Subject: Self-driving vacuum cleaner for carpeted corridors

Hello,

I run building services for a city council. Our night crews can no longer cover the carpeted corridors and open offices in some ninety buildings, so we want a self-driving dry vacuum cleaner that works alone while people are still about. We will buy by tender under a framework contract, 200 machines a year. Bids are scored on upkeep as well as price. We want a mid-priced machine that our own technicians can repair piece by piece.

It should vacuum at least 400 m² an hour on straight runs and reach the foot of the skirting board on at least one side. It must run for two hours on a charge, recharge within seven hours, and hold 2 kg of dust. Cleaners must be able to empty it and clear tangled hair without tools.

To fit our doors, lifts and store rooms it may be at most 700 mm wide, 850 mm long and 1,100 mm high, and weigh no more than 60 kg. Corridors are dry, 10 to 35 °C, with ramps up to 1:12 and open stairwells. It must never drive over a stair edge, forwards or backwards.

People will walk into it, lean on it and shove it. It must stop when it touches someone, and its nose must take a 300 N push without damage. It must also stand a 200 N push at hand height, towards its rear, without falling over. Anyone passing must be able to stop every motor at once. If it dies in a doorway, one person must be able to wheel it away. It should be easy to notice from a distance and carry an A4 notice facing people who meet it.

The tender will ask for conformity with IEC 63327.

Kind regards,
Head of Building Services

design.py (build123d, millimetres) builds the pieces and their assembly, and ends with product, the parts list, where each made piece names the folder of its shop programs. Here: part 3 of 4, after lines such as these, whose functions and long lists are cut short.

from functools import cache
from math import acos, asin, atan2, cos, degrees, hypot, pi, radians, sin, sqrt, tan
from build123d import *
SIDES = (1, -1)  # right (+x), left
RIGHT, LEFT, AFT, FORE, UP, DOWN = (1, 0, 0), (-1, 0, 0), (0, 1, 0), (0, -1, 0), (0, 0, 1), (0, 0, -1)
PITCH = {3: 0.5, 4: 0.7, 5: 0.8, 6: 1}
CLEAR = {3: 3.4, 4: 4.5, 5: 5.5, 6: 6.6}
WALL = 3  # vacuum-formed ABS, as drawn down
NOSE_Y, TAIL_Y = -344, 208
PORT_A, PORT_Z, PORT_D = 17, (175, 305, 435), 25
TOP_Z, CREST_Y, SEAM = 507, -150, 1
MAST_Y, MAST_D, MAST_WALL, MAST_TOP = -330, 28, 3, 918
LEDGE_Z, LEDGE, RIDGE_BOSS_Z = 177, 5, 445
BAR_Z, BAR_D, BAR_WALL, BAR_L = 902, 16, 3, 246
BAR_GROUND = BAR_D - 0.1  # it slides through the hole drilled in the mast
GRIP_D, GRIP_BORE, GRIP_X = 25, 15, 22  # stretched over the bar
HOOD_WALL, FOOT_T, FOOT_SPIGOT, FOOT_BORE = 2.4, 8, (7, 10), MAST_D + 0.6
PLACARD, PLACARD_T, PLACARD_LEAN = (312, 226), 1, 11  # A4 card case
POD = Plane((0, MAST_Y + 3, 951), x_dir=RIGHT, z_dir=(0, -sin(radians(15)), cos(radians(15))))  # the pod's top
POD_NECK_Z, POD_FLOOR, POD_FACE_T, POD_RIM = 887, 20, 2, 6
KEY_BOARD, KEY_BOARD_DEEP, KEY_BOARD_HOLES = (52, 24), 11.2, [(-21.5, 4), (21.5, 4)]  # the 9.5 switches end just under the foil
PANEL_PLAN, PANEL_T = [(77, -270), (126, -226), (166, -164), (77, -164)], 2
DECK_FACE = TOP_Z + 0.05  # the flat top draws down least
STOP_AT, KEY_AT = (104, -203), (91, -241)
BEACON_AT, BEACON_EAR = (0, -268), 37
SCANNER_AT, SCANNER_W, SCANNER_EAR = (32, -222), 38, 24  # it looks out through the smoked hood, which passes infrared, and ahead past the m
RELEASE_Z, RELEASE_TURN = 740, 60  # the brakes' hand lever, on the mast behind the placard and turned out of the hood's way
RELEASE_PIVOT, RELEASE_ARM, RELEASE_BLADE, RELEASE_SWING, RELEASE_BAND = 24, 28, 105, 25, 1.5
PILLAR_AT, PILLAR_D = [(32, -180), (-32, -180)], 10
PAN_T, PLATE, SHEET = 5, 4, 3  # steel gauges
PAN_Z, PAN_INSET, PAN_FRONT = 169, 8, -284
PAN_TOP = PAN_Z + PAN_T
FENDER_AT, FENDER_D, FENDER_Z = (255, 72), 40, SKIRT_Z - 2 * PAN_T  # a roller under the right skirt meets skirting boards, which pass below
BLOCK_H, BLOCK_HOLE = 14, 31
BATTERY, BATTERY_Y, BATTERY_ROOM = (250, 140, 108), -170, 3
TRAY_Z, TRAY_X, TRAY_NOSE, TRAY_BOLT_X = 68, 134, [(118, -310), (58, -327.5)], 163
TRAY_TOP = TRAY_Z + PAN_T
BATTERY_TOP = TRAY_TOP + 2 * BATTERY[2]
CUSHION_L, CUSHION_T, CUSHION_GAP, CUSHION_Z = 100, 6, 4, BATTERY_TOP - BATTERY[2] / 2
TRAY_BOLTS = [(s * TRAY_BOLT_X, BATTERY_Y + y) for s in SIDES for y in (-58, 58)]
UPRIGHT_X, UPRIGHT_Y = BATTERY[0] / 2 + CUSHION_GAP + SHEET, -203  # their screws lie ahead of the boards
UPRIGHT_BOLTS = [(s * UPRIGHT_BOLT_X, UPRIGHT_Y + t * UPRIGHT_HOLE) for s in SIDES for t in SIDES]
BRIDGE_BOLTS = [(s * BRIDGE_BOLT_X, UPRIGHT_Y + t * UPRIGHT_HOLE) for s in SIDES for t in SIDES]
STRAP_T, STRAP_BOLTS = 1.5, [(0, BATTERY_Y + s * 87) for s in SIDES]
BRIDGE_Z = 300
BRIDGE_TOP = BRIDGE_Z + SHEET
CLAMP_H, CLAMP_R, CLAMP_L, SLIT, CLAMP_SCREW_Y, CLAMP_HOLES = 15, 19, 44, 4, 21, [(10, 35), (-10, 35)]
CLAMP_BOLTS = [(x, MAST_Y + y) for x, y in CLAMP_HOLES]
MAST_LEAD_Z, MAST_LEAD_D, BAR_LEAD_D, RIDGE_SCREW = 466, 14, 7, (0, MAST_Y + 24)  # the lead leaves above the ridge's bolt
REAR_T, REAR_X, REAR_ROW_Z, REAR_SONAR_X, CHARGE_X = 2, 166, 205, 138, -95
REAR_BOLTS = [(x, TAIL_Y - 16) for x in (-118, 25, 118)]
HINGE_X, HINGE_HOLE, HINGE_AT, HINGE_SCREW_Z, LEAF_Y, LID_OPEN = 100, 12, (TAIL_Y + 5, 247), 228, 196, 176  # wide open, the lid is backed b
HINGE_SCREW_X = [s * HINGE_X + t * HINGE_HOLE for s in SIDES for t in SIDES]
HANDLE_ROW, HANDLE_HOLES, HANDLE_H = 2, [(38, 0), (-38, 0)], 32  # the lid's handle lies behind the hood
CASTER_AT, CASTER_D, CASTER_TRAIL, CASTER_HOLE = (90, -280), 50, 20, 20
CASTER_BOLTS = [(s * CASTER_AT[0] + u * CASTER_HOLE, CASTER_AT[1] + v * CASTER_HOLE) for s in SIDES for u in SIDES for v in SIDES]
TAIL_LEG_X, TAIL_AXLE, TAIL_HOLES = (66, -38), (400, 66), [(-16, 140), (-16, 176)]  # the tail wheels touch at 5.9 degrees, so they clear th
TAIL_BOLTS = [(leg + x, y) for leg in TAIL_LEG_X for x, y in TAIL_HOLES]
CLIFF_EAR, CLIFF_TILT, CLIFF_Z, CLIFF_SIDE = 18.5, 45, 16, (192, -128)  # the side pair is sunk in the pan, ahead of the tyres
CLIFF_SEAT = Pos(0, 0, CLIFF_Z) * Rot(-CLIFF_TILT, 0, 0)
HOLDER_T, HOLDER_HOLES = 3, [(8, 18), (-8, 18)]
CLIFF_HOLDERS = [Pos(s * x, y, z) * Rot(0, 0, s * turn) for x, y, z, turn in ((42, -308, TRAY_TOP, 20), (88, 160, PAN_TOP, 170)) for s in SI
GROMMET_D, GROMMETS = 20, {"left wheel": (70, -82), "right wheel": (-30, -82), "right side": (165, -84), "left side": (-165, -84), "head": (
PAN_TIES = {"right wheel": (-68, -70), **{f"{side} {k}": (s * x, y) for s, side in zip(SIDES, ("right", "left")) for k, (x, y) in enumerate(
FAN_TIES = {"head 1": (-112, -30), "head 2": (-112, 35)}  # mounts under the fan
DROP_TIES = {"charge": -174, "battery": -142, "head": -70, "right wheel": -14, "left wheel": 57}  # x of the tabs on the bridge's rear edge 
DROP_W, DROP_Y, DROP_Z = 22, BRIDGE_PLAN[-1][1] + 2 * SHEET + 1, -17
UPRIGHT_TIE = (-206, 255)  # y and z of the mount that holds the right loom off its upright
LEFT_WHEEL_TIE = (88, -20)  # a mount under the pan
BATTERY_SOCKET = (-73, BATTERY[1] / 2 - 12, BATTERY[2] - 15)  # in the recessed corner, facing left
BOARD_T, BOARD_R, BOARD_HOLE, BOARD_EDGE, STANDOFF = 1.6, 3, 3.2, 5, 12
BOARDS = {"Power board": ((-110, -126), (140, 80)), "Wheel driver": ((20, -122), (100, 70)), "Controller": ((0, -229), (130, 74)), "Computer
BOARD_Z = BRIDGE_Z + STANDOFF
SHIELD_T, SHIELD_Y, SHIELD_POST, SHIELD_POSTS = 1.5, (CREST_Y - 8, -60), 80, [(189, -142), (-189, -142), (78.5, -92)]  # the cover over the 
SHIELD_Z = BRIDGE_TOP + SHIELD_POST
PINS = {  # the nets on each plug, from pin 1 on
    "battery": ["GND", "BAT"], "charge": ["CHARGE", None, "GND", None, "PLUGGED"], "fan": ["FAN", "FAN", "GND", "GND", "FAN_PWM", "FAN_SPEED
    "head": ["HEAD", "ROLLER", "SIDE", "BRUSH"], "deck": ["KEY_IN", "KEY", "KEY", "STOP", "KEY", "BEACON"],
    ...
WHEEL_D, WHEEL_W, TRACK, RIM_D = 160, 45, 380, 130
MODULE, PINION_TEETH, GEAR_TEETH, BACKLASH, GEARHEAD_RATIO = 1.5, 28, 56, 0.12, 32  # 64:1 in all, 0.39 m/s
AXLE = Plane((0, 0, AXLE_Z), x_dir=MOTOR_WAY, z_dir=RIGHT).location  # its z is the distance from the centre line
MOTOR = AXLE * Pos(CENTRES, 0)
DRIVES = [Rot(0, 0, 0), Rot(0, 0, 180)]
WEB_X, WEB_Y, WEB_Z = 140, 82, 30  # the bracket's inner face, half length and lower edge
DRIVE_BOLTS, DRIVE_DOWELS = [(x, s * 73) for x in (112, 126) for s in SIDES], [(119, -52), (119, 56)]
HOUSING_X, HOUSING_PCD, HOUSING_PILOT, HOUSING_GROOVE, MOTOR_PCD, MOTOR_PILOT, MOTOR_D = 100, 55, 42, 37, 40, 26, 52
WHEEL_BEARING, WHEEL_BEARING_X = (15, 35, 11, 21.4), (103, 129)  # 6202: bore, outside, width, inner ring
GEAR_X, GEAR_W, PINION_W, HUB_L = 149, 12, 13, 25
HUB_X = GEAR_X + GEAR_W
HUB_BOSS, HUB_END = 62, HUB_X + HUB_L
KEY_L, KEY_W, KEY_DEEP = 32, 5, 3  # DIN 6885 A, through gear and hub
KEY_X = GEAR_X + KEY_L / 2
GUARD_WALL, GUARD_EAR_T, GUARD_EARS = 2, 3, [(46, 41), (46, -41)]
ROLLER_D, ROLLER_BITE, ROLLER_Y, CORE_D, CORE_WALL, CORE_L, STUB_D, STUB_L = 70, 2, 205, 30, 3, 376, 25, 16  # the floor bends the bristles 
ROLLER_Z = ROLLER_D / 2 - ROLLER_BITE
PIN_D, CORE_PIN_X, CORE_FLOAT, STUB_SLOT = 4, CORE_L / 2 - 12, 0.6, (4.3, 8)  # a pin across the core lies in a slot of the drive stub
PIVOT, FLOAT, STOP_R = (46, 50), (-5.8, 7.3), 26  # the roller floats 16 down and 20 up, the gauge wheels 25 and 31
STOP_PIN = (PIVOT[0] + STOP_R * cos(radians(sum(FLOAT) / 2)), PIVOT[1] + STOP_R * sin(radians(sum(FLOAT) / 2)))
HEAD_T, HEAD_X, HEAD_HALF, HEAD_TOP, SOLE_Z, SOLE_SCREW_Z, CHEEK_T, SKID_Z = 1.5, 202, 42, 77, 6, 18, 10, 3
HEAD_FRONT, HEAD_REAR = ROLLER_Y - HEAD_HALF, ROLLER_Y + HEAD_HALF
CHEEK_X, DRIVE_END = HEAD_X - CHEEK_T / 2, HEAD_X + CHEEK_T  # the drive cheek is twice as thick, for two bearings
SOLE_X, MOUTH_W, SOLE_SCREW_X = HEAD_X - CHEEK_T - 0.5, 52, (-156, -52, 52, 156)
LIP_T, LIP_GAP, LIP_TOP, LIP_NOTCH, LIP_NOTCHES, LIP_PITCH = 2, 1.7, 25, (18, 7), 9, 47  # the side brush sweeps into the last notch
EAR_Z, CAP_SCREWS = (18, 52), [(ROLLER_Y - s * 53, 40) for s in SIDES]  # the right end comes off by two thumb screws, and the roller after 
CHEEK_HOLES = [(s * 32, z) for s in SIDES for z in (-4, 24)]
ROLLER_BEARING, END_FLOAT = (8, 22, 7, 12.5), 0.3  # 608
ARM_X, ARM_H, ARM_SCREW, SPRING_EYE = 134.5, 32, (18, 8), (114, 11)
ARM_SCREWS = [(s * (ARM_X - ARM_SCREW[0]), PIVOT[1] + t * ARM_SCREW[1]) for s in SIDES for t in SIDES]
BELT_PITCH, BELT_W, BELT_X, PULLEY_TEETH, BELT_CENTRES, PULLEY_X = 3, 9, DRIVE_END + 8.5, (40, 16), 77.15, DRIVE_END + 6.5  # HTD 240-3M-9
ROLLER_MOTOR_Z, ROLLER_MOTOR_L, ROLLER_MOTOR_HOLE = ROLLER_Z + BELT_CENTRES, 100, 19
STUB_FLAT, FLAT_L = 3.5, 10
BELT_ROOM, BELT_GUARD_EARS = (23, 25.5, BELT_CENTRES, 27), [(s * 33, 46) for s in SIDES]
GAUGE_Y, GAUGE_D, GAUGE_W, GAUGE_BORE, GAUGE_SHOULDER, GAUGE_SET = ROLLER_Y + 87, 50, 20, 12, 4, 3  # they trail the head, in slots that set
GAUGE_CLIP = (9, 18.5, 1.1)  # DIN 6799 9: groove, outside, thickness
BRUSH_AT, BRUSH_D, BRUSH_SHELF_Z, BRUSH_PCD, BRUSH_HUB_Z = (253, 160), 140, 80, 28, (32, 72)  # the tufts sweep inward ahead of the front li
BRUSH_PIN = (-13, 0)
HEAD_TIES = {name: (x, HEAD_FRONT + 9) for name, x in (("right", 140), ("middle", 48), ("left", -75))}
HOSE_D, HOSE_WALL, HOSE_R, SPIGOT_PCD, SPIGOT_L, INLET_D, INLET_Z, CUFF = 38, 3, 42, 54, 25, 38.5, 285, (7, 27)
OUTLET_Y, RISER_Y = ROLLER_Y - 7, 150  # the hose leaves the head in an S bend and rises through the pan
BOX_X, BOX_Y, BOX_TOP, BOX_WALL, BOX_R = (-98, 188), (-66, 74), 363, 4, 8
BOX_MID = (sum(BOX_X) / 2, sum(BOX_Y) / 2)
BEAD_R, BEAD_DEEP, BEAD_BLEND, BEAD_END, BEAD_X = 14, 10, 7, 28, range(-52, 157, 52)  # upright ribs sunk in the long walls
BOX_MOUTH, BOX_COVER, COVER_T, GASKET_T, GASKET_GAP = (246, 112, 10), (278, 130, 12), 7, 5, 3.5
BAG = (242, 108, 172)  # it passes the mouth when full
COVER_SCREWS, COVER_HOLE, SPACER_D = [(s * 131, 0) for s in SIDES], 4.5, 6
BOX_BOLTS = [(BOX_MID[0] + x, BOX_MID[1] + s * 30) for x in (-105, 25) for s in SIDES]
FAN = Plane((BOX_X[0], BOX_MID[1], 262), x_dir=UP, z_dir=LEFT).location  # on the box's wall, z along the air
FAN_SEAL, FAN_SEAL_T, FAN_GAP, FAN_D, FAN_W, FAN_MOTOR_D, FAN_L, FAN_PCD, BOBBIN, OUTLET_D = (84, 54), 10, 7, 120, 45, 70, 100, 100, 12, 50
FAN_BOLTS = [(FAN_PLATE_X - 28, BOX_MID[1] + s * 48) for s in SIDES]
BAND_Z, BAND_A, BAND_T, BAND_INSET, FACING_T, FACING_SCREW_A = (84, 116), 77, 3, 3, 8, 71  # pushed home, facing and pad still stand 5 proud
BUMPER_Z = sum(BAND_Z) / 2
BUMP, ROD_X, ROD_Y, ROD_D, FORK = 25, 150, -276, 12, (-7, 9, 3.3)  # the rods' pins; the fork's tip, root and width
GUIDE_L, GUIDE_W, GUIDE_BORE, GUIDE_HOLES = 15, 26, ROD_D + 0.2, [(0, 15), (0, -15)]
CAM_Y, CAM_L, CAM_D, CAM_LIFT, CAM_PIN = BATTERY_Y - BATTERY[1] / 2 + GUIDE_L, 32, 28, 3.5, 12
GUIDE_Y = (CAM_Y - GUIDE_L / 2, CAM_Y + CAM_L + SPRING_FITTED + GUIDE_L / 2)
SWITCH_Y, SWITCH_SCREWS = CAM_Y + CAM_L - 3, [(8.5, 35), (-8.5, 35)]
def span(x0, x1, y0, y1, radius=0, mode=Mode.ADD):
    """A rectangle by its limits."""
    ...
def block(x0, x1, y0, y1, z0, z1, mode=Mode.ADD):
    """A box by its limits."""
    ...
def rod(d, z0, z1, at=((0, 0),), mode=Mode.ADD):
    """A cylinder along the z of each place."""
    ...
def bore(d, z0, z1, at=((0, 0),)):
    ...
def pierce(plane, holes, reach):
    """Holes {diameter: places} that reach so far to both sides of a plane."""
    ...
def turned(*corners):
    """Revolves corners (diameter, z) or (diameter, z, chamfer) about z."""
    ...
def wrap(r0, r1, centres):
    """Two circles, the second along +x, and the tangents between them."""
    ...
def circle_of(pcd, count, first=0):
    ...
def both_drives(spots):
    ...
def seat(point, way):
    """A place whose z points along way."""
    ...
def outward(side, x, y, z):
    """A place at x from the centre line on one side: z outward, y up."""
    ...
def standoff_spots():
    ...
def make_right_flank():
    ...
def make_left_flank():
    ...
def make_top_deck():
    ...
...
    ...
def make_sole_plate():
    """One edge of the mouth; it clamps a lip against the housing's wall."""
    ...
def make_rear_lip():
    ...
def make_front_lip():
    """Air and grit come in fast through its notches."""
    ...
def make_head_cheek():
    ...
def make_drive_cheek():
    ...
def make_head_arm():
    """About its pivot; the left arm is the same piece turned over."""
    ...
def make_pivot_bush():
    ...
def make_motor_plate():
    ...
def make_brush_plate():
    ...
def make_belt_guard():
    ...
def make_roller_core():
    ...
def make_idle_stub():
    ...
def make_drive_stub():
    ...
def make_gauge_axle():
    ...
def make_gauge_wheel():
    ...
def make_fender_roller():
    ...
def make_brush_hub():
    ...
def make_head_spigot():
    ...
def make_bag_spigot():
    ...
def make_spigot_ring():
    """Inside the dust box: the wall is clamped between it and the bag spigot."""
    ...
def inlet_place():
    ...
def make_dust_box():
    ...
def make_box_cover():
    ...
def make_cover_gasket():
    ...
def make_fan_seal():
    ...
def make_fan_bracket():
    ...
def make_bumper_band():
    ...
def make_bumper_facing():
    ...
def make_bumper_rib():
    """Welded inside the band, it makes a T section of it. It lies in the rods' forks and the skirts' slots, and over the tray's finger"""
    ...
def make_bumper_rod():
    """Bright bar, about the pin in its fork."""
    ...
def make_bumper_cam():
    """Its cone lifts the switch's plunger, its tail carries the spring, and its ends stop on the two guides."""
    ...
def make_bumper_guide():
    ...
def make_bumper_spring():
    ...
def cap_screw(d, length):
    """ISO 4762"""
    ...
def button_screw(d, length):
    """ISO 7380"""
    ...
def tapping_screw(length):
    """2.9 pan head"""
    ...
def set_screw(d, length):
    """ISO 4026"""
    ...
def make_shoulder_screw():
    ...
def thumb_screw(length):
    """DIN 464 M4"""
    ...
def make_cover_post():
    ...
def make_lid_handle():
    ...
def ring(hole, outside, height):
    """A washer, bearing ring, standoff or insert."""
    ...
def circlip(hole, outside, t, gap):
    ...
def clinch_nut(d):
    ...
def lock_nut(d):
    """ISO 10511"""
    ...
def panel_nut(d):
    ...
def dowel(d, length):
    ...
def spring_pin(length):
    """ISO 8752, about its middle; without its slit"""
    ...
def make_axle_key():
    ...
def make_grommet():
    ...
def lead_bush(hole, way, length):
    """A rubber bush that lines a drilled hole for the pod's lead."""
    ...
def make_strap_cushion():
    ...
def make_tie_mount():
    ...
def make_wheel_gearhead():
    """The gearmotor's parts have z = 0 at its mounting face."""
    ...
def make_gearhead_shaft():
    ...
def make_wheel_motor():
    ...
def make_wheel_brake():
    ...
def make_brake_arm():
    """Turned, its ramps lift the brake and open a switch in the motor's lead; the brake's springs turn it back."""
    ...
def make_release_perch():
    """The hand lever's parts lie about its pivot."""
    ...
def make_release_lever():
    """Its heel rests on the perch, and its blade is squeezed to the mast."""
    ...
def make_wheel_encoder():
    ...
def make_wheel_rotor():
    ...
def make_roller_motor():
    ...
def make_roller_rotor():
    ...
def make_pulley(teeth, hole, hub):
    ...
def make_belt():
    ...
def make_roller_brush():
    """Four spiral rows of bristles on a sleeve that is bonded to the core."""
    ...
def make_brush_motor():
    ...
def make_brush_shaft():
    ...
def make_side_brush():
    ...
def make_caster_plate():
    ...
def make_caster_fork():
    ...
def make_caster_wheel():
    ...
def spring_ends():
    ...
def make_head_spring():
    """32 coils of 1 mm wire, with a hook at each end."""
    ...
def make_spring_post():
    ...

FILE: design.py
def make_hose():
    start, offset = Vector(0, OUTLET_Y, HEAD_TOP + CUFF[1]), (OUTLET_Y - RISER_Y) / 2
    half = Vector(0, -offset, sqrt(HOSE_R ** 2 - (HOSE_R - offset) ** 2))
    with BuildPart() as hose:
        with BuildLine():
            lower = TangentArc(start, start + half, tangent=UP)
            upper = TangentArc(lower @ 1, start + half * 2, tangent=lower % 1)
            FilletPolyline(upper @ 1, (0, RISER_Y, INLET_Z), (0, BOX_Y[1] + CUFF[1], INLET_Z), radius=HOSE_R)
        with BuildSketch(Plane(start)):
            Circle(HOSE_D / 2 + HOSE_WALL)
            Circle(HOSE_D / 2, mode=Mode.SUBTRACT)
        sweep()
    return hose.part


@cache
def hose_clip(hose):
    with BuildPart() as clip:
        rod(hose + 1.6, 0, 9)
        block(hose / 2, hose / 2 + 8, -8, 8, 0, 9)
        bore(hose, 0, 9)
    return clip.part


def make_dust_bag():
    rear, top = BOX_Y[1] - BEAD_DEEP - BOX_WALL - 1, BOX_TOP - 7
    with BuildPart() as bag:
        with Locations((BOX_MID[0], rear - BAG[1] / 2, top - BAG[2] / 2)):
            Box(*BAG)
            fillet(bag.edges(), 8)
            Box(*(size - 6 for size in BAG), mode=Mode.SUBTRACT)
        rod(46, -18, -9.5, [inlet_place()])  # collar
        block(6, 22, rear, rear + 2, INLET_Z, top + 2)  # its tab, by which it is pulled off the spigot
        block(6, 22, rear - 45, rear + 2, top, top + 2)
        bore(HOSE_D - 1, -19, 0, [inlet_place()])
    return bag.part


def make_motor_filter():
    with BuildPart() as pad:
        turned((44, 3), (OUTLET_D - 1, 3), (OUTLET_D + 3, 0), (OUTLET_D + 0.6, 0), (OUTLET_D + 0.6, -BOX_WALL),  # a bead behind the wall
               (90, -BOX_WALL), (90, -18, 2), (0, -18), (0, -8), (44, -8))
    return pad.part


def make_exhaust_filter():
    with BuildPart() as cup:
        turned((FAN_MOTOR_D - 1, -14, 1), (FAN_MOTOR_D + 6, -14), (FAN_MOTOR_D + 6, 0), (96, 0), (96, 24, 3), (0, 24), (0, 12), (FAN_MOTOR_D - 6, 12), (FAN_MOTOR_D - 6, 0), (FAN_MOTOR_D - 1, 0))
    return cup.part


def make_blower():
    with BuildPart() as case:
        turned((40, 0), (FAN_D, 0, 6), (FAN_D, FAN_W, 2), (FAN_MOTOR_D, FAN_W), (FAN_MOTOR_D, FAN_L, 1), (0, FAN_L), (0, FAN_L - 5), (31, FAN_L - 5),
               (31, FAN_W), (8.1, FAN_W), (8.1, 30), (FAN_D - 6, 30), (FAN_D - 6, 2, 5), (40, 2))
        bore(13, 30, FAN_L, circle_of(48, 8))
        bore(4, FAN_W - 10, FAN_W, circle_of(FAN_PCD, 3, 60))
        block(32, 36, -12, 12, 69, 81)  # VH socket
    return case.part


def make_impeller():
    with BuildPart() as wheel:
        rod(8, 12, FAN_W + 1)
        rod(30, FAN_W + 0.2, FAN_L - 5.2)
        rod(100, 18, 20)
        with Locations((0, 0, 12)), PolarLocations(34, 9):
            Box(32, 1.2, 12, rotation=(0, 0, 40))
    return wheel.part


def make_fan_mount():
    with BuildPart() as bobbin:
        rod(BOBBIN, 0, BOBBIN)
        rod(4, -8, 0)
        bore(4, BOBBIN - 6.5, BOBBIN)
    return bobbin.part


def make_battery():
    (length, width, height), (x, y, z) = BATTERY, BATTERY_SOCKET
    with BuildPart() as pack:
        Box(*BATTERY, align=(Align.CENTER, Align.CENTER, Align.MIN))
        fillet(pack.edges(), 5)
        block(-length / 2, x + 3, 2 * y - width / 2, width / 2, 0, height, Mode.SUBTRACT)
        block(x, x + 3, y - 10, y + 10, z - 6, z + 6)  # XT60 socket
        block(-50, 50, -35, 35, height - 25, height, Mode.SUBTRACT)  # sunk handle
        block(-50, 50, -9, 9, height - 8, height)
        block(-length / 2, 18 - length / 2, -40, 30, height - 45, height - 20, Mode.SUBTRACT)  # finger grip
        block(4 - length / 2, 18 - length / 2, -40, 30, height - 20, height - 8, Mode.SUBTRACT)
    return pack.part


def make_computer():
    length, width = BOARDS["Computer"][1]
    with BuildPart() as case:
        add(make_board("Computer"))
        block(11 - length / 2, length / 2 - 11, -width / 2, width / 2, 0, 24)
        with Locations((0, 0, 28)), GridLocations(8, 0, 9, 1):
            Box(2, width, 8)
    return case.part


def make_sonar():
    with BuildPart() as sonar:
        turned((0, -2.5), (16, -2.5, 0.5), (16, -18), (23, -18), (23, -26, 1), (0, -26))
    return sonar.part


def make_cliff_sensor():
    with BuildPart() as sensor:
        with BuildSketch():
            SlotCenterToCenter(2 * CLIFF_EAR, 7.5)
        extrude(amount=2)
        block(-14.5, 14.5, -6.5, 6.5, 0, 10)
        rod(8, -3.5, 0, [(s * 8, 0) for s in SIDES])
        bore(3.2, 0, 2, [(s * CLIFF_EAR, 0) for s in SIDES])
    return sensor.part


def make_bumper_switch():
    """About the rod's axis, on the tray's wall."""
    with BuildPart() as case:
        block(-12, 12, 17, 41, 0, 21)
        with Locations(seat((0, 0, ROD_X - TRAY_X), AFT)):
            bore(6.2, 17, 30)
            bore(8.4, 26.5, 34.5 + CAM_LIFT + 1)
        bore(CLEAR[3], 0, 21, SWITCH_SCREWS)
    return case.part


def make_switch_plunger():
    tip = CAM_D / 2 - CAM_LIFT
    with BuildPart() as plunger:
        with Locations((0, 0, tip + 3)):
            Sphere(3)
        rod(6, tip + 3, 30)
        rod(8, 26.5, 34.5)
    return plunger.part


def make_beacon():
    with BuildPart() as base:
        with BuildSketch():
            SlotCenterToCenter(2 * BEACON_EAR, 10)
        extrude(amount=3)
        turned((0, 0), (40, 0), (40, 8, 2), (18, 8), (18, 30), (58, 30), (58, 34), (0, 34))
        bore(CLEAR[3], 0, 3, [(s * BEACON_EAR, 0) for s in SIDES])
    return base.part


def make_beacon_lens():
    with BuildPart() as lens:
        with Locations((0, 0, 34)):
            Cone(29, 26, 58, align=(Align.CENTER, Align.CENTER, Align.MIN))
        fillet(lens.edges().sort_by(Axis.Z)[-1], 16)
    return lens.part


def make_scanner():
    with BuildPart() as scanner:
        with BuildSketch():
            SlotCenterToCenter(2 * SCANNER_EAR, 8)
        extrude(amount=3)
        Box(SCANNER_W, SCANNER_W, 16, align=(Align.CENTER, Align.CENTER, Align.MIN))
        rod(35, 16, 32)
        bore(CLEAR[3], 0, 3, [(s * SCANNER_EAR, 0) for s in SIDES])
    return scanner.part


def make_stop_button():
    with BuildPart() as button:
        turned((0, -34), (20, -34), (20, -14), (22, -14), (22, 0), (29, 0), (29, 4), (18, 4), (18, 9), (38, 9), (38, 16, 3), (0, 16))
    return button.part


def make_key_switch():
    with BuildPart() as switch:
        turned((0, -28), (14, -28), (14, -14), (16, -14), (16, 0), (20, 0), (20, 4, 1), (0, 4))
        block(-1.5, 1.5, -7, 7, 4, 13)
    return switch.part


def make_charge_socket():
    with BuildPart() as socket:
        turned((0, -20), (18, -20), (18, -12), (20, -12), (20, 0), (26, 0), (26, 3, 0.5), (15, 3), (15, 0), (0, 0))
        bore(2.4, -8, 0, circle_of(8, 3))
    return socket.part


def make_bar_plug():
    with BuildPart() as plug:
        turned((0, -12), (10.4, -12, 1), (10.4, 0), (GRIP_D, 0), (GRIP_D, 2.5, 1), (0, 2.5))
    return plug.part


def make_placard_tie(k):
    """Round a grip and through the placard's hole."""
    hole = (placard_place() * Pos(*tie_holes()[k], PLACARD_T / 2)).position
    top = Vector(hole.X, MAST_Y, BAR_Z)
    drop = hole + Vector(0, 0, 5.5) - top
    with BuildPart() as tie:
        with BuildSketch(Plane(top, x_dir=drop, z_dir=RIGHT)):
            add(wrap(GRIP_D / 2 + 1, 4.5, drop.length))
            add(wrap(GRIP_D / 2, 3.5, drop.length), mode=Mode.SUBTRACT)
        extrude(amount=1.8, both=True)
    return tie.part


def make_hinge_base():
    pin = [seat((0, *HINGE_AT), RIGHT)]
    with BuildPart() as base:
        block(-20, 20, TAIL_Y, TAIL_Y + 2, HINGE_SCREW_Z - 7, HINGE_AT[1] - 2)
        rod(9, -20, 20, pin)
        bore(11, -8.2, 8.2, pin)
        rod(4, -9, 9, pin)
        pierce(Plane.XZ.offset(-TAIL_Y), {CLEAR[4]: [(s * HINGE_HOLE, HINGE_SCREW_Z) for s in SIDES]}, 2)
    return base.part


def make_hinge_leaf():
    pin = [seat((0, *HINGE_AT), RIGHT)]
    with BuildPart() as leaf:
        with BuildSketch(lid_leaf_plane()):
            span(-20, 20, -7, 12, 2)
            span(-8, 8, 10, 17)
        extrude(amount=2)
        rod(9, -8, 8, pin)
        with Locations(Pos(0, *HINGE_AT) * Rot(LID_OPEN - 90, 0, 0)):
            block(-8, 8, 0, 10, -3, 0)  # the stop
        bore(4, -8, 8, pin)
        pierce(lid_leaf_plane(), {CLEAR[4]: [(s * HINGE_HOLE, 0) for s in SIDES]}, 2)
    return leaf.part


# ---------------------------------------------------------------- names of copies and steps
def some(name, last, first=1):
    return [f"{name}-{k}" for k in range(first, last + 1)]


def share(name, k, each):
    """The copies of side k, where each side has so many."""
    return some(name, k * each, (k - 1) * each + 1)


def put(copies, way=None, travel=40, **more):
    step = {"put": [copies] if isinstance(copies, str) else copies, **more}
    return {**step, "from": list(way), "travel": travel} if way else step


def thread(d, start, end, male=False, pitch=None):
    return {"male": male, "d": d, "pitch": pitch or PITCH[d], "from": list(start), "to": list(end)}


def hinge(name, on, at, axis, **more):
    return {"name": name, "type": "hinge", "on": on, "moves": name, "at": list(at), "axis": list(axis), **more}


def slide(name, on, at, axis, stroke, **more):
    return hinge(name, on, at, axis, type="slide", range=[0, stroke], **more)


def on_board(name, ref, **more):
    return {"board": f"{name}-1", "ref": ref, **more}


def socket(copy, by, place, row, **more):
    """The plug comes out along the place's z."""
    return {"on": copy, "by": by, "at": list(place.position), "out": list(place.z_axis.direction), "row": list(row), **more}


def tie(copy, at, along):
    return {"tie": copy, "at": list(at), "along": list(along)}


def pan_ties(*names, z=PAN_TOP + 3):
    return {name: tie("Base pan-1", (*PAN_TIES[name], z), AFT) for name in names}


def drop_tie(name, d=6):
    return {"edge": tie("Bridge-1", (DROP_TIES[name], DROP_Y + d / 2, BRIDGE_Z + DROP_Z), DOWN)}


def wires(plug, start, end, kinds, first=1):
    """A wire (size and colour, amps) from each pin of a plug, from first on, to the other end's pins 1, 2, ..."""
    pins = [(k, net) for k, net in enumerate(PINS[plug], 1) if net and k >= first]
    return [[net, f"{start}.{k}", f"{end}.{n}", *kind] for n, ((k, net), kind) in enumerate(zip(pins, kinds), 1)]


def pair(size, amps, colours=("red", "black")):
    return [(f"{size} {colour}", amps) for colour in colours]


def signals(count):
    colours = ["white", "yellow", "green", "blue", "grey", "violet", "orange", "brown"]
    return [(f"AWG26 {colours[k % len(colours)]}", 0.1) for k in range(count)]


if __name__ == "__main__":
    along = lambda z: Pos(0, 0, z)
    over = Rot(180, 0, 0)
    axles, motors = [d * AXLE for d in DRIVES], [d * MOTOR * along(WEB_X) for d in DRIVES]
    meshed = Rot(0, 0, 180 / PINION_TEETH)

    wheel_bearings = [a * along(x) for a in axles for x in WHEEL_BEARING_X]
    casters = [Pos(s * CASTER_AT[0], CASTER_AT[1], TRAY_Z) for s in SIDES]
    cheeks = [outward(s, x, ROLLER_Y, ROLLER_Z) for s, x in zip(SIDES, (HEAD_X, DRIVE_END))]
    roller_bearings = [cheeks[k] * along(-n * ROLLER_BEARING[2]) for k, n in ((0, 1), (1, 2), (1, 1))]
    head_wall = lambda x, t: seat((x, ROLLER_Y + t * HEAD_HALF, SOLE_SCREW_Z), (0, t, 0))
    sole_screws = [head_wall(x, t) for t in SIDES for x in SOLE_SCREW_X]
    belt_side = Plane((0, ROLLER_Y, ROLLER_Z), x_dir=UP, z_dir=LEFT).location
    belt_motor = belt_side * Pos(BELT_CENTRES, 0)
    gauges = [c * Pos(s * (GAUGE_Y - ROLLER_Y), GAUGE_D / 2 - ROLLER_Z) * over for s, c in zip(SIDES, cheeks)]
    fender, tails = Pos(*FENDER_AT, FENDER_Z) * over, [seat((x, *TAIL_AXLE), LEFT) for x in TAIL_LEG_X]
    spindles = [*gauges, fender, *tails]
    spindle_backs = [g * over * along(PAN_T if g is fender else PLATE) for g in spindles]
    brake_arms = [Plane(m.position, x_dir=DOWN, z_dir=m.z_axis.direction).location for m in motors]
    brush, outlet, inlet = Pos(*BRUSH_AT), Pos(0, OUTLET_Y, HEAD_TOP), inlet_place()
    rods = [Plane((s * ROD_X, ROD_Y, BUMPER_Z), x_dir=RIGHT, z_dir=AFT).location for s in SIDES]
    cams = [r * along(CAM_Y - ROD_Y) for r in rods]
    guides = [outward(s, TRAY_X, y, BUMPER_Z) for s in SIDES for y in GUIDE_Y]
    switches = [outward(s, TRAY_X, SWITCH_Y, BUMPER_Z) for s in SIDES]
    facing_ends = [Pos(0, -BUMP) * flank_place(s, FACING_SCREW_A, BUMPER_Z, BAND_INSET) for s in SIDES]
    slanted = [h * CLIFF_SEAT for h in CLIFF_HOLDERS]
    cliffs = slanted[:2] + side_cliffs() + slanted[2:]
    battery_pads = [outward(s, BATTERY[0] / 2 + CUSHION_GAP, BATTERY_Y, 122) * Rot(0, 0, 90) for s in SIDES]
    battery_pads += [Plane((0, BATTERY_Y + s * (BATTERY[1] / 2 + CUSHION_GAP), CUSHION_Z), x_dir=RIGHT, z_dir=(0, s, 0)).location for s in SIDES]
    battery_pads += [outward(s, UPRIGHT_X - SHEET, UPRIGHT_Y + 22, CUSHION_Z) for s in SIDES]
    packs = [Pos(0, BATTERY_Y, z) for z in (TRAY_TOP, TRAY_TOP + BATTERY[2])]
    handle = lid_handle_plane().location
    clamps = [Pos(0, MAST_Y, z) for z in (PAN_TOP, BRIDGE_TOP)]
    ports = [flank_place(s, PORT_A, z) for s in SIDES for z in PORT_Z] + [seat((s * REAR_SONAR_X, TAIL_Y + 1.6, REAR_ROW_Z), AFT) for s in SIDES]
    box_top, foot = Pos(*BOX_MID, BOX_TOP), along(DECK_FACE + FOOT_T)
    scanner, release = foot * Pos(*SCANNER_AT) * Rot(0, 0, 90), Pos(0, MAST_Y, RELEASE_Z) * Rot(0, 0, RELEASE_TURN) * Pos(0, RELEASE_PIVOT)
    bar_ends = [outward(s, 0, MAST_Y, BAR_Z) for s in SIDES]
    leaf_holes = [lid_leaf_plane().location * Pos(x, 0) for x in HINGE_SCREW_X]
    panel_holes = [seat((x, TAIL_Y, HINGE_SCREW_Z), AFT) for x in HINGE_SCREW_X]
    charge = seat((CHARGE_X, TAIL_Y, REAR_ROW_Z), AFT)
    tie_mounts = [Pos(*p, HEAD_TOP) for p in HEAD_TIES.values()] + [Pos(*LEFT_WHEEL_TIE, PAN_Z) * over * Rot(0, 0, 90)]
    tie_mounts += [Plane((UPRIGHT_X, *UPRIGHT_TIE), x_dir=UP, z_dir=RIGHT).location]
    tie_mounts += [Pos(*p, PAN_TOP) * Rot(0, 0, 90) for p in FAN_TIES.values()]
    one = cache(lambda make: make())

    assembly = Compound(children=[
        Pos() * make_base_pan(),  # Base pan-1
        Pos() * make_battery_tray(),  # Battery tray-1
        *[Pos(*p, PAN_Z - PAN_T) * over * cap_screw(5, 10) for p in TRAY_BOLTS],  # Tray screw
        *[Pos(*p, PAN_Z) * one(make_grommet) for p in GROMMETS.values()],  # Grommet
        *[p * one(make_battery) for p in packs],  # Battery
        Pos(0, BATTERY_Y) * make_battery_strap(),  # Battery strap-1
        Pos(0, BATTERY_Y, BATTERY_TOP + CUSHION_GAP) * make_strap_cushion(),  # Strap cushion-1
        *[place * one(make_strap_cushion) for place in battery_pads],  # Battery pad
        *[Pos(*p, PAN_TOP + STRAP_T) * cap_screw(5, 8) for p in STRAP_BOLTS],  # Strap screw
        *[Pos(0, UPRIGHT_Y) * d * one(make_upright) for d in DRIVES],  # Upright
        *[Pos(*p, PAN_TOP + SHEET) * cap_screw(5, 8) for p in UPRIGHT_BOLTS],  # Upright screw
        *[Pos(*p, BRIDGE_Z - SHEET) * over * clinch_nut(5) for p in BRIDGE_BOLTS],  # Upright nut
        along(BRIDGE_Z) * make_bridge(),  # Bridge-1
        *[Pos(*p, BRIDGE_TOP) * button_screw(5, 10) for p in BRIDGE_BOLTS],  # Bridge screw
        *[Pos(*p, BRIDGE_Z) * over * clinch_nut(5) for p in CLAMP_BOLTS + block_screws(BRIDGE_TOP)],  # Bridge nut
        *[Pos(*p, BRIDGE_Z) * ring(3, 4.2, STANDOFF) for p in standoff_spots()],  # Standoff
        Pos(*BOARDS["Power board"][0], BOARD_Z) * make_power_board(),  # Power board-1
        Pos(*BOARDS["Wheel driver"][0], BOARD_Z) * make_wheel_driver(),  # Wheel driver-1
        Pos(*BOARDS["Controller"][0], BOARD_Z) * make_controller(),  # Controller-1
        Pos(*BOARDS["Computer"][0], BOARD_Z) * make_computer(),  # Computer-1
        *[Pos(*p, BOARD_Z + BOARD_T) * cap_screw(3, 6) for p in standoff_spots()],  # Board screw
        *[Pos(*p, BRIDGE_TOP) * one(make_cover_post) for p in SHIELD_POSTS],  # Cover post
        *[Pos(*p, BRIDGE_Z) * over * button_screw(4, 10) for p in SHIELD_POSTS],  # Post screw
        Pos() * make_board_cover(),  # Board cover-1
        *[Pos(*p, SHIELD_Z + SHIELD_T) * button_screw(4, 8) for p in SHIELD_POSTS],  # Board cover screw
        *[Pos(*p, BRIDGE_TOP) * one(make_deck_pillar) for p in PILLAR_AT],  # Deck pillar
        *[Pos(*p, BRIDGE_Z) * over * button_screw(5, 12) for p in PILLAR_AT],  # Pillar screw
        *[h * one(make_cliff_holder) for h in CLIFF_HOLDERS],  # Cliff holder
        *[h * Pos(*p, HOLDER_T) * button_screw(3, 8) for h in CLIFF_HOLDERS for p in HOLDER_HOLES],  # Holder screw
        *[c * one(make_cliff_sensor) for c in cliffs],  # Cliff sensor
        *[c * Pos(s * CLIFF_EAR, 0, 2) * tapping_screw(9.5) for c in slanted for s in SIDES],  # Sensor screw
        *[c * Pos(s * CLIFF_EAR, 0) * over * cap_screw(3, 6) for c in side_cliffs() for s in SIDES],  # Cliff screw
        *[Pos(x, 0) * one(make_tail_bracket) for x in TAIL_LEG_X],  # Tail bracket
        *[Pos(*p, PAN_Z - PLATE) * over * cap_screw(5, 10) for p in TAIL_BOLTS],  # Tail screw

        *[d * one(make_drive_bracket) for d in DRIVES],  # Drive bracket
        *[Pos(*p, PAN_Z - PLATE) * over * cap_screw(5, 10) for p in both_drives(DRIVE_BOLTS)],  # Drive screw
        *[Pos(*p, PAN_Z - PLATE) * dowel(5, 8) for p in both_drives(DRIVE_DOWELS)],  # Drive dowel
        *[a * along(HOUSING_X) * one(make_bearing_housing) for a in axles],  # Bearing housing
        *[a * Pos(*p, WEB_X + PLATE) * button_screw(5, 12) for a in axles for p in circle_of(HOUSING_PCD, 4, 45)],  # Housing screw
        *[b * ring(WHEEL_BEARING[3], *WHEEL_BEARING[1:3]) for b in wheel_bearings],  # Wheel bearing outer
        *[b * ring(WHEEL_BEARING[0], WHEEL_BEARING[3], WHEEL_BEARING[2]) for b in wheel_bearings],  # Wheel bearing inner
        *[a * along(WEB_X + 0.1) * circlip(30.5, HOUSING_GROOVE, 1.5, 7) for a in axles],  # Housing circlip
        *[a * along(WHEEL_BEARING_X[0]) * one(make_axle) for a in axles],  # Axle
        *[a * along(WEB_X) * one(make_axle_spacer) for a in axles],  # Axle spacer
        *[a * Pos(7.5 - KEY_DEEP, 0, KEY_X) * one(make_axle_key) for a in axles],  # Axle key
        *[a * along(GEAR_X) * one(make_wheel_gear) for a in axles],  # Wheel gear
        *[a * along(HUB_X) * one(make_wheel_hub) for a in axles],  # Wheel hub
        *[a * along(TRACK / 2) * one(make_tyre) for a in axles],  # Tyre
        *[a * along(HUB_END) * ring(6.6, 22, 2) for a in axles],  # Wheel washer
        *[a * along(HUB_END + 2) * cap_screw(6, 16) for a in axles],  # Wheel screw
        *[m * one(make_wheel_gearhead) for m in motors],  # Wheel gearhead
        *[m * meshed * one(make_gearhead_shaft) for m in motors],  # Gearhead shaft
        *[m * one(make_wheel_motor) for m in motors],  # Wheel motor
        *[m * one(make_wheel_rotor) for m in motors],  # Wheel rotor
        *[m * one(make_wheel_brake) for m in motors],  # Wheel brake
        *[b * one(make_brake_arm) for b in brake_arms],  # Brake arm
        *[m * one(make_wheel_encoder) for m in motors],  # Wheel encoder
        *[m * Pos(*p, PLATE) * button_screw(5, 12) for m in motors for p in circle_of(MOTOR_PCD, 4, 45)],  # Gearhead screw
        *[m * meshed * along(HUB_X - PINION_W - WEB_X) * one(make_pinion) for m in motors],  # Pinion
        *[m * along(HUB_X - WEB_X + 0.05) * circlip(11.5, 15.5, 1, 2) for m in motors],  # Pinion circlip
        *[a * along(WEB_X + PLATE) * one(make_gear_guard) for a in axles],  # Gear guard
        *[a * Pos(*p, WEB_X + PLATE + GUARD_EAR_T) * cap_screw(4, 8) for a in axles for p in GUARD_EARS],  # Gear guard screw

        *[c * one(make_caster_plate) for c in casters],  # Caster plate
        *[c * one(make_caster_fork) for c in casters],  # Caster fork
        *[c * seat((0, CASTER_TRAIL, CASTER_D / 2 - TRAY_Z), RIGHT) * one(make_caster_wheel) for c in casters],  # Caster wheel
        *[Pos(*p, TRAY_Z - 2) * over * button_screw(5, 8) for p in CASTER_BOLTS],  # Caster screw

        Pos() * make_head_housing(),  # Head housing-1
        *[Pos(0, ROLLER_Y) * d * one(make_sole_plate) for d in DRIVES],  # Sole plate
        Plane.XZ.offset(HEAD_T - HEAD_REAR).location * make_rear_lip(),  # Rear lip-1
        Plane.XZ.offset(-HEAD_FRONT - HEAD_T - LIP_T).location * make_front_lip(),  # Front lip-1
        cheeks[0] * make_head_cheek(),  # Head cheek-1
        cheeks[1] * make_drive_cheek(),  # Drive cheek-1
        *[place * button_screw(4, 10) for place in (Pos(-CHEEK_X, ROLLER_Y, HEAD_TOP), *(head_wall(-CHEEK_X, t) for t in SIDES))],  # Cheek screw
        *[place * button_screw(4, 8) for place in sole_screws],  # Sole screw
        *[place * along(-2 * HEAD_T - LIP_GAP) * over * clinch_nut(4) for place in sole_screws],  # Sole nut
        *[seat((HEAD_X - HEAD_T, *p), LEFT) * clinch_nut(4) for p in CAP_SCREWS],  # Ear nut
        *[seat((HEAD_X + PLATE, *p), RIGHT) * thumb_screw(10) for p in CAP_SCREWS],  # Roller thumb screw
        Plane.YZ.offset(-DRIVE_END - PLATE).location * make_motor_plate(),  # Motor plate-1
        Pos() * make_brush_plate(),  # Brush plate-1
        *[c * Pos(*p, PLATE) * button_screw(4, 10) for c in cheeks for p in CHEEK_HOLES],  # Plate screw
        *[b * ring(ROLLER_BEARING[3], *ROLLER_BEARING[1:3]) for b in roller_bearings],  # Roller bearing outer
        *[b * ring(ROLLER_BEARING[0], ROLLER_BEARING[3], ROLLER_BEARING[2]) for b in roller_bearings],  # Roller bearing inner
        belt_side * make_roller_core(),  # Roller core-1
        belt_side * seat((0, 0, CORE_PIN_X), RIGHT) * spring_pin(CORE_D),  # Core pin-1
        belt_side * make_roller_brush(),  # Roller brush-1
        outward(1, CORE_L / 2 + CORE_FLOAT, ROLLER_Y, ROLLER_Z) * make_idle_stub(),  # Idle stub-1
        belt_side * along(CORE_L / 2) * make_drive_stub(),  # Drive stub-1
        belt_side * along(PULLEY_X) * make_pulley(PULLEY_TEETH[0], 8, 20),  # Roller pulley-1
        belt_motor * along(PULLEY_X) * make_pulley(PULLEY_TEETH[1], 6, 18),  # Motor pulley-1
        *[place * seat((flat + 6, 0, PULLEY_X + 16.5), RIGHT) * set_screw(3, 6) for place, flat in ((belt_side, STUB_FLAT), (belt_motor, 2.5))],  # Pulley screw
        belt_side * along(BELT_X) * make_belt(),  # Belt-1
        belt_motor * along(DRIVE_END) * make_roller_motor(),  # Roller motor-1
        belt_motor * along(DRIVE_END) * make_roller_rotor(),  # Roller rotor-1
        *[belt_motor * Pos(0, s * ROLLER_MOTOR_HOLE, DRIVE_END + PLATE) * button_screw(4, 10) for s in SIDES],  # Roller motor screw
        belt_side * along(DRIVE_END + PLATE) * make_belt_guard(),  # Belt guard-1
        *[cheeks[1] * Pos(*p, PLATE + GUARD_EAR_T) * cap_screw(4, 8) for p in BELT_GUARD_EARS],  # Belt guard screw
        *[g * one(make_gauge_axle) for g in spindles],  # Gauge axle
        *[g * ring(6.4, 12, 1.6) for g in spindle_backs],  # Gauge washer
        *[g * along(1.6) * button_screw(6, 16) for g in spindle_backs],  # Gauge screw
        *[g * along(GAUGE_SHOULDER + 0.2) * one(make_gauge_wheel) for g in gauges],  # Gauge wheel
        fender * along(GAUGE_SHOULDER + 0.2) * make_fender_roller(),  # Fender roller-1
        *[g * along(GAUGE_SHOULDER + 0.2) * one(make_gauge_wheel) for g in tails],  # Tail wheel
        *[g * along(GAUGE_SHOULDER + GAUGE_W + 0.42) * circlip(*GAUGE_CLIP, 7.7) for g in spindles],  # Gauge clip
        brush * along(BRUSH_SHELF_Z) * make_brush_motor(),  # Brush motor-1
        brush * along(BRUSH_SHELF_Z) * make_brush_shaft(),  # Brush shaft-1
        *[brush * Pos(*p, BRUSH_SHELF_Z - PLATE) * over * button_screw(3, 8) for p in circle_of(BRUSH_PCD, 4, 45)],  # Brush motor screw
        brush * along(BRUSH_HUB_Z[0]) * make_brush_hub(),  # Brush hub-1
        brush * seat((8.5, 0, BRUSH_HUB_Z[1] - 8), RIGHT) * set_screw(4, 6),  # Hub screw-1
        brush * Pos(*BRUSH_PIN, BRUSH_HUB_Z[0] - 5) * dowel(3, 10),  # Brush pin-1
        brush * make_side_brush(),  # Side brush-1
        brush * along(BRUSH_HUB_Z[0] - 7) * over * button_screw(5, 16),  # Side brush screw-1
        *[Pos(s * ARM_X, *PIVOT) * Rot(0, 90 - 90 * s, 0) * one(make_head_arm) for s in SIDES],  # Head arm
        *[seat((x, HEAD_FRONT - PLATE, z), FORE) * cap_screw(4, 10) for x, z in ARM_SCREWS],  # Arm screw
        *[seat((x, HEAD_FRONT + HEAD_T, z), AFT) * clinch_nut(4) for x, z in ARM_SCREWS],  # Arm nut
        *[outward(s, ARM_X, *PIVOT) * one(make_pivot_bush) for s in SIDES],  # Pivot bush
        *[outward(s, WEB_X, *p) * over * one(make_shoulder_screw) for s in SIDES for p in (PIVOT, STOP_PIN)],  # Shoulder screw
        *[outward(s, WEB_X + PLATE, *p) * lock_nut(6) for s in SIDES for p in (PIVOT, STOP_PIN)],  # Shoulder nut
        *[Pos(s * ARM_X, SPRING_EYE[0], PAN_Z) * one(make_spring_post) for s in SIDES],  # Spring post
        *[Pos(s * ARM_X, SPRING_EYE[0], spring_ends()[0]) * one(make_head_spring) for s in SIDES],  # Head spring
        *[place * one(make_tie_mount) for place in tie_mounts],  # Tie mount

        outlet * make_head_spigot(),  # Head spigot-1
        *[outlet * Pos(*p, 3) * button_screw(4, 8) for p in circle_of(SPIGOT_PCD, 3)],  # Spigot screw
        *[outlet * Pos(*p, -HEAD_T) * over * clinch_nut(4) for p in circle_of(SPIGOT_PCD, 3)],  # Spigot nut
        Pos() * make_hose(),  # Hose-1
        *[place * along(CUFF[0]) * ring(HOSE_D - 0.4, HOSE_D + 2 * HOSE_WALL, CUFF[1] - CUFF[0]) for place in (outlet, inlet)],  # Hose cuff
        *[place * along(11) * hose_clip(HOSE_D + 2 * HOSE_WALL) for place in (outlet, inlet)],  # Hose clip
        Pos() * make_dust_box(),  # Dust box-1
        *[Pos(*p, PAN_TOP + BOX_WALL) * ring(5.3, 14, 2.5) for p in BOX_BOLTS],  # Box washer
        *[Pos(*p, PAN_TOP + BOX_WALL + 2.5) * button_screw(5, 12) for p in BOX_BOLTS],  # Box screw
        inlet * make_bag_spigot(),  # Bag spigot-1
        inlet * along(-BOX_WALL - PAN_T) * make_spigot_ring(),  # Spigot ring-1
        *[inlet * Pos(*p, 3) * button_screw(4, 12) for p in circle_of(SPIGOT_PCD, 3)],  # Inlet screw
        Pos() * make_dust_bag(),  # Dust bag-1
        *[box_top * Pos(*p) * ring(4, 5, -BOX_WALL) for p in COVER_SCREWS],  # Cover insert
        box_top * along(GASKET_GAP - GASKET_T) * make_cover_gasket(),  # Cover gasket-1
        *[box_top * Pos(*p) * ring(4.3, SPACER_D, GASKET_GAP) for p in COVER_SCREWS],  # Cover spacer
        box_top * along(GASKET_GAP) * make_box_cover(),  # Box cover-1
        *[box_top * Pos(*p, GASKET_GAP + COVER_T) * thumb_screw(16) for p in COVER_SCREWS],  # Thumb screw
        FAN * make_motor_filter(),  # Motor filter-1
        FAN * along(FAN_GAP) * over * make_fan_seal(),  # Fan seal-1
        FAN * along(FAN_GAP) * make_blower(),  # Blower-1
        FAN * along(FAN_GAP) * make_impeller(),  # Impeller-1
        FAN * along(FAN_GAP + FAN_L) * make_exhaust_filter(),  # Exhaust filter-1
        FAN * along(FAN_GAP + FAN_L - 11) * hose_clip(FAN_MOTOR_D + 6),  # Filter clip-1
        *[FAN * Pos(*p, FAN_GAP + FAN_W) * one(make_fan_mount) for p in circle_of(FAN_PCD, 3, 60)],  # Fan mount
        *[FAN * Pos(*p, FAN_GAP + FAN_W + BOBBIN + SHEET) * button_screw(4, 8) for p in circle_of(FAN_PCD, 3, 60)],  # Fan mount screw
        Pos() * make_fan_bracket(),  # Fan bracket-1
        *[Pos(*p, PAN_TOP + SHEET) * cap_screw(5, 8) for p in FAN_BOLTS],  # Fan bracket screw

        Pos(0, -BUMP) * make_bumper_band(),  # Bumper band-1
        Pos(0, -BUMP) * make_bumper_facing(),  # Bumper facing-1
        Pos() * make_nose_pad(),  # Nose pad-1
        *[f * along(FACING_T - 2.5) * ring(6.6, 22, 2) for f in facing_ends],  # Facing washer
        *[f * along(FACING_T - 0.5) * button_screw(6, 20) for f in facing_ends],  # Facing screw
        *[f * along(-BAND_T - 0.03) * over * Rot(0, 0, 30) * lock_nut(6) for f in facing_ends],  # Facing nut
        Pos(0, -BUMP, BUMPER_Z) * make_bumper_rib(),  # Bumper rib-1
        *[r * one(make_bumper_rod) for r in rods],  # Bumper rod
        *[c * one(make_bumper_cam) for c in cams],  # Bumper cam
        *[c * along(CAM_L) * one(make_bumper_spring) for c in cams],  # Bumper spring
        *[r * seat((0, 0, 0), AFT) * spring_pin(ROD_D) for r in rods],  # Lug pin
        *[c * seat((0, 0, CAM_PIN), RIGHT) * spring_pin(26) for c in cams],  # Cam pin
        *[g * one(make_bumper_guide) for g in guides],  # Bumper guide
        *[g * Pos(*p, GUIDE_W) * cap_screw(4, 30) for g in guides for p in GUIDE_HOLES],  # Guide screw
        *[w * one(make_bumper_switch) for w in switches],  # Bumper switch
        *[Pos(s * ROD_X, SWITCH_Y, BUMPER_Z) * one(make_switch_plunger) for s in SIDES],  # Switch plunger
        *[w * Pos(*p, 21) * cap_screw(3, 25) for w in switches for p in SWITCH_SCREWS],  # Switch screw

        *[c * one(make_mast_clamp) for c in clamps],  # Mast clamp
        *[c * Pos(*p, CLAMP_H) * cap_screw(5, 20) for c in clamps for p in CLAMP_HOLES],  # Clamp bolt
        *[c * seat((CLAMP_R, CLAMP_SCREW_Y, CLAMP_H / 2), RIGHT) * cap_screw(5, 35) for c in clamps],  # Clamp screw
        Pos(0, MAST_Y) * make_mast(),  # Mast-1
        bar_ends[0] * make_crossbar(),  # Crossbar-1
        release * make_release_perch(),  # Release perch-1
        release * make_release_lever(),  # Release lever-1
        seat((0, MAST_Y + MAST_D / 2, MAST_LEAD_Z), AFT) * lead_bush(MAST_LEAD_D, 11, 6),  # Mast grommet-1
        Pos(0, MAST_Y, BAR_Z + BAR_GROUND / 2) * lead_bush(BAR_LEAD_D, 5.2, BAR_D + 1),  # Bar grommet-1
        seat((0, MAST_Y + 17, BAR_Z), AFT) * button_screw(3, 12),  # Crossbar screw-1
        *[b * along(GRIP_X) * one(make_grip) for b in bar_ends],  # Grip
        *[b * along(BAR_L / 2) * one(make_bar_plug) for b in bar_ends],  # Bar plug
        Pos() * make_pod(),  # Pod-1
        POD.location * along(-KEY_BOARD_DEEP) * make_key_board(),  # Key board-1
        *[POD.location * Pos(*p, BOARD_T - KEY_BOARD_DEEP) * tapping_screw(9.5) for p in KEY_BOARD_HOLES],  # Key board screw
        POD.location * along(-POD_FACE_T) * make_pod_face(),  # Pod face-1
        POD.location * make_keypad(),  # Keypad-1
        placard_place() * make_placard(),  # Placard-1
        Pos() * make_placard_tie(0),  # Short tie-1
        Pos() * make_placard_tie(1),  # Long tie-1

        Pos() * make_right_flank(),  # Right flank-1
        Pos() * make_left_flank(),  # Left flank-1
        *[place * one(make_flank_block) for place in block_places()],  # Flank block
        *[place * seat((0, BLOCK_H, -BLOCK_HOLE), AFT) * button_screw(5, 20) for place in block_places()],  # Flank screw
        *[p * one(make_sonar_sleeve) for p in ports],  # Sonar sleeve
        *[p * along(-18) * ring(15.6, 20.4, 15.5) for p in ports],  # Sonar bush
        *[p * one(make_sonar) for p in ports],  # Sonar
        Pos() * make_nose_ridge(),  # Nose ridge-1
        Pos(*RIDGE_SCREW, PAN_Z - 8) * over * button_screw(4, 12),  # Ridge screw-1
        seat((0, MAST_Y - MAST_D / 2, RIDGE_BOSS_Z), AFT) * ring(4, 5, -4),  # Ridge insert-1
        seat((0, MAST_Y + MAST_D / 2, RIDGE_BOSS_Z), AFT) * cap_screw(4, 35),  # Ridge bolt-1
        Pos() * make_rear_panel(),  # Rear panel-1
        *[Pos(*p, PAN_TOP + REAR_T) * cap_screw(5, 8) for p in REAR_BOLTS],  # Rear screw
        charge * make_charge_socket(),  # Charge socket-1
        charge * along(-REAR_T) * over * panel_nut(20),  # Socket nut-1
        Pos() * make_top_deck(),  # Top deck-1
        along(DECK_FACE) * make_switch_panel(),  # Switch panel-1
        Pos(*STOP_AT, DECK_FACE + PANEL_T) * make_stop_button(),  # Stop button-1
        Pos(*STOP_AT, TOP_Z - WALL) * over * panel_nut(22),  # Stop nut-1
        Pos(*KEY_AT, DECK_FACE + PANEL_T) * make_key_switch(),  # Key switch-1
        Pos(*KEY_AT, TOP_Z - WALL) * over * panel_nut(16),  # Key nut-1
        along(DECK_FACE) * make_hood_foot(),  # Hood foot-1
        *[foot * Pos(*p) * button_screw(5, 20) for p in PILLAR_AT],  # Deck screw
        foot * Pos(*BEACON_AT) * make_beacon(),  # Beacon-1
        foot * Pos(*BEACON_AT) * make_beacon_lens(),  # Beacon lamp-1
        *[foot * Pos(*BEACON_AT) * Pos(s * BEACON_EAR, 0, 3) * tapping_screw(9.5) for s in SIDES],  # Beacon screw
        scanner * make_scanner(),  # Scanner-1
        *[scanner * Pos(s * SCANNER_EAR, 0, 3) * tapping_screw(9.5) for s in SIDES],  # Scanner screw
        foot * make_beacon_hood(),  # Beacon hood-1
        *[foot * place * tapping_screw(9.5) for place in hood_screws()],  # Hood screw
        Pos() * make_bag_lid(),  # Bag lid-1
        handle * along(0.1) * make_lid_handle(),  # Lid handle-1
        *[handle * Pos(*p, -WALL - 0.1) * over * ring(4.3, 12, 1) for p in HANDLE_HOLES],  # Handle washer
        *[handle * Pos(*p, -WALL - 1.1) * over * button_screw(4, 12) for p in HANDLE_HOLES],  # Handle screw
        *[Pos(s * HINGE_X, 0) * one(make_hinge_base) for s in SIDES],  # Hinge base
        *[Pos(s * HINGE_X, 0) * one(make_hinge_leaf) for s in SIDES],  # Hinge leaf
        *[place * along(2) * button_screw(4, 16) for place in leaf_holes],  # Hinge screw
        *[place * along(2) * button_screw(4, 8) for place in panel_holes],  # Hinge base screw
        lid_leaf_plane().location * along(-WALL - SHEET - 0.05) * make_hinge_strip(),  # Hinge strip-1
        *[place * along(-WALL - SHEET - 0.05) * over * lock_nut(4) for place in leaf_holes],  # Hinge nut
        *[place * along(-REAR_T) * over * clinch_nut(4) for place in panel_holes],  # Rear nut
    ])

    STEEL, ALUMINIUM, STAINLESS, TURNING, ACETAL = "mild steel S235", "aluminium 6061-T6", "stainless steel 304", "free-cutting steel 11SMnPb30", "acetal (POM)"
    WHITE, BLACK = "#e4e4de plastic", "black plastic"

    made = [
        ("ABS", WHITE, ["Right flank", "Left flank", "Top deck", "Bag lid", "Flank block", "Sonar sleeve"]),
        ("PETG", WHITE, ["Nose ridge", "Pod"]),
        ("rubber EPDM", "#e4e4de rubber", ["Nose pad"]),
        ("PETG", BLACK, ["Cliff holder"]),
        ("ABS", BLACK, ["Hood foot", "Gear guard", "Belt guard"]),
        ("acrylic", BLACK, ["Switch panel", "Pod face"]),
        ("acrylic", "#2a2420 clear", ["Beacon hood"]),
        ("acrylic", "clear", ["Box cover"]),
        ("PET", "white plastic", ["Placard"]),
        ("PET", "#6c7078 plastic", ["Keypad"]),  # the lamp shines through it
        ("HDPE", "grey plastic", ["Dust box"]),
        ("foam", "dark grey foam", ["Cover gasket", "Fan seal"]),
        ("rubber EPDM", "black rubber", ["Grip", "Front lip", "Rear lip"]),
        ("foam", "#141c34 rubber", ["Bumper facing"]),  # skinned sponge rubber
        ("rubber NR", "dark grey rubber", ["Tyre"]),
        (STEEL, "black paint", ["Base pan", "Battery tray", "Bumper rib"]),
        ("structural steel S355", "black paint", ["Bumper band"]),
        (STEEL, "#e4e4de paint", ["Rear panel"]),
        (STEEL, "zinc steel", ["Battery strap", "Upright", "Bridge", "Drive bracket", "Head housing", "Head arm", "Motor plate", "Brush plate", "Fan bracket", "Spigot ring",
                               "Board cover", "Tail bracket", "Hinge strip"]),
        (STAINLESS, "stainless steel", ["Mast", "Crossbar", "Sole plate"]),
        ("steel C45", "blackened steel", ["Axle", "Wheel gear", "Pinion"]),
        (TURNING, "blackened steel", ["Axle spacer", "Idle stub", "Drive stub", "Gauge axle", "Bumper rod"]),
        (ALUMINIUM, "aluminium", ["Bearing housing", "Wheel hub", "Head cheek", "Drive cheek", "Roller core", "Brush hub", "Mast clamp", "Deck pillar", "Head spigot", "Bag spigot"]),
        (ACETAL, BLACK, ["Gauge wheel", "Fender roller", "Pivot bush", "Bumper guide", "Bumper cam"]),
        ("spring steel", "steel", ["Bumper spring"]),
        ("FR4", "green plastic", ["Power board", "Wheel driver", "Controller", "Key board"]),
    ]
    standard = {
        "ISO4762 M3x6": ["Board screw", "Cliff screw"], "ISO4762 M3x25": ["Switch screw"], "ISO4762 M4x30": ["Guide screw"], "ISO4762 M4x35": ["Ridge bolt"],
        "ISO4762 M4x8": ["Gear guard screw", "Belt guard screw"], "ISO4762 M4x10": ["Arm screw"],
        "ISO4762 M5x8": ["Strap screw", "Fan bracket screw", "Rear screw", "Upright screw"], "ISO4762 M5x35": ["Clamp screw"],
        "ISO4762 M5x10": ["Drive screw", "Tray screw", "Tail screw"], "ISO4762 M5x20": ["Clamp bolt"],
        "ISO4762 M6x16": ["Wheel screw"], "ISO7380 M3x8": ["Brush motor screw", "Holder screw"], "ISO7380 M3x12": ["Crossbar screw"],
        "ISO7380 M4x8": ["Hinge base screw", "Spigot screw", "Fan mount screw", "Sole screw", "Board cover screw"],
        "ISO7380 M4x10": ["Cheek screw", "Plate screw", "Roller motor screw", "Post screw"], "ISO7380 M4x16": ["Hinge screw"],
        "ISO7380 M4x12": ["Inlet screw", "Ridge screw", "Handle screw"], "ISO7380 M5x8": ["Caster screw"], "ISO7380 M5x10": ["Bridge screw"],
        "ISO7380 M5x12": ["Pillar screw", "Housing screw", "Gearhead screw", "Box screw"], "ISO7380 M5x16": ["Side brush screw"],
        "ISO7380 M5x20": ["Flank screw", "Deck screw"], "ISO7380 M6x16": ["Gauge screw"], "ISO7380 M6x20": ["Facing screw"],
        "ISO4026 M3x6": ["Pulley screw"], "ISO4026 M4x6": ["Hub screw"],
        "TAPPING 2.9x9.5": ["Key board screw", "Beacon screw", "Scanner screw", "Sensor screw", "Hood screw"],
        "CLINCH M4": ["Arm nut", "Spigot nut", "Rear nut", "Ear nut"], "CLINCH M5": ["Upright nut", "Bridge nut"], "STANDOFF M3x12": ["Standoff"],
        "ISO10511 M4": ["Hinge nut"], "ISO10511 M6": ["Facing nut", "Shoulder nut"], "ISO7089 M6": ["Gauge washer"], "INSERT M4x4": ["Cover insert", "Ridge insert"],
        "ISO2338 5x8": ["Drive dowel"], "ISO2338 3x10": ["Brush pin"], "DIN6799 9": ["Gauge clip"],
        "BEARING 6202": ["Wheel bearing outer", "Wheel bearing inner"], "BEARING 608": ["Roller bearing outer", "Roller bearing inner"],
    }
    unit = lambda name, material, finish, grams, **more: {"bought": name, "material": material, "finish": finish, "grams": grams, **more}
    steel_part = lambda name, grams, **more: unit(name, "steel", "zinc steel", grams, **more)
    GEARMOTOR = f"DC gear motor 24 V 60 W 3000 rpm, planetary gearbox {GEARHEAD_RATIO}:1, spring-applied brake with hand release and motor cut-out, magnetic encoder"
    RELEASE = f"hand brake lever with clamp for {MAST_D} mm tube, spring return, no latch, with 1.1 m Bowden cable"
    ROLLER_MOTOR, BRUSH_MOTOR = "DC motor 24 V 80 W 3000 rpm", "DC gear motor 37 mm 24 V 8 W 120 rpm"
    BLOWER, CASTER = "brushless vacuum motor 24 V 250 W with fan, driver, soft start, speed output and thermal cut-out", "swivel castor 50 mm, double ball race, 40 kg"
    SWITCH, BEACON, HINGE = "cam plunger switch 24 V 3 A, normally closed, forced open at 1 mm, 4.5 mm travel", "LED beacon lamp 24 V 2 W amber", "torque hinge 1.5 N m with stop"
    units = {
        "Wheel gearhead": unit(GEARMOTOR, "steel", "steel", 520, threads=[thread(5, (*p, 0), (*p, -10)) for p in circle_of(MOTOR_PCD, 4, 45)]),
        "Gearhead shaft": unit(GEARMOTOR, "steel", "steel", 220), "Wheel motor": unit(GEARMOTOR, "steel", "black paint", 600),
        "Wheel rotor": unit(GEARMOTOR, "steel", "copper", 360), "Wheel brake": unit(GEARMOTOR, "steel", "zinc steel", 210),
        "Brake arm": steel_part(GEARMOTOR, 30), "Wheel encoder": unit(GEARMOTOR, "PA6", BLACK, 30),
        "Roller motor": unit(ROLLER_MOTOR, "steel", "black paint", 650, threads=[thread(4, (0, s * ROLLER_MOTOR_HOLE, 0), (0, s * ROLLER_MOTOR_HOLE, -8)) for s in SIDES]),
        "Roller rotor": unit(ROLLER_MOTOR, "steel", "steel", 330),
        "Brush motor": unit(BRUSH_MOTOR, "steel", "black paint", 290, threads=[thread(3, (*p, 0), (*p, 7)) for p in circle_of(BRUSH_PCD, 4, 45)]),
        "Brush shaft": unit(BRUSH_MOTOR, "steel", "steel", 30),
        "Blower": unit(BLOWER, "aluminium", "aluminium", 1050, threads=[thread(4, (*p, FAN_W), (*p, FAN_W - 10)) for p in circle_of(FAN_PCD, 3, 60)]),
        "Impeller": unit(BLOWER, "aluminium", "aluminium", 250),
        "Caster plate": steel_part(CASTER, 65), "Caster fork": unit(CASTER, "steel", "blackened steel", 60), "Caster wheel": unit(CASTER, "PA6", BLACK, 45),
        "Battery": unit("LiFePO4 battery pack 12.8 V 40 Ah with BMS protection and thermistor, for use in series", "ABS", "blue plastic", 5500),
        "Computer": unit("fanless navigation computer 5 V 8 W with radio", "aluminium", "dark grey paint", 260),
        "Scanner": unit("360 degree laser scanner 5 V 1 W, 12 m", "PC", BLACK, 45),
        "Sonar": unit("ultrasonic range sensor 40 kHz 5 V, RS-485, 5 m", "PBT", BLACK, 15),
        "Cliff sensor": unit("infrared time-of-flight distance sensor 5 V, to 50 cm, 100 Hz, pulse width output", "ABS", BLACK, 4),
        "Release perch": unit(RELEASE, "aluminium", "black paint", 45), "Release lever": unit(RELEASE, "aluminium", "black paint", 40),
        "Lid handle": unit("bow handle 76 x 32, M4", "aluminium", "aluminium", 18, threads=[thread(4, (*p, 0), (*p, 10)) for p in HANDLE_HOLES]),
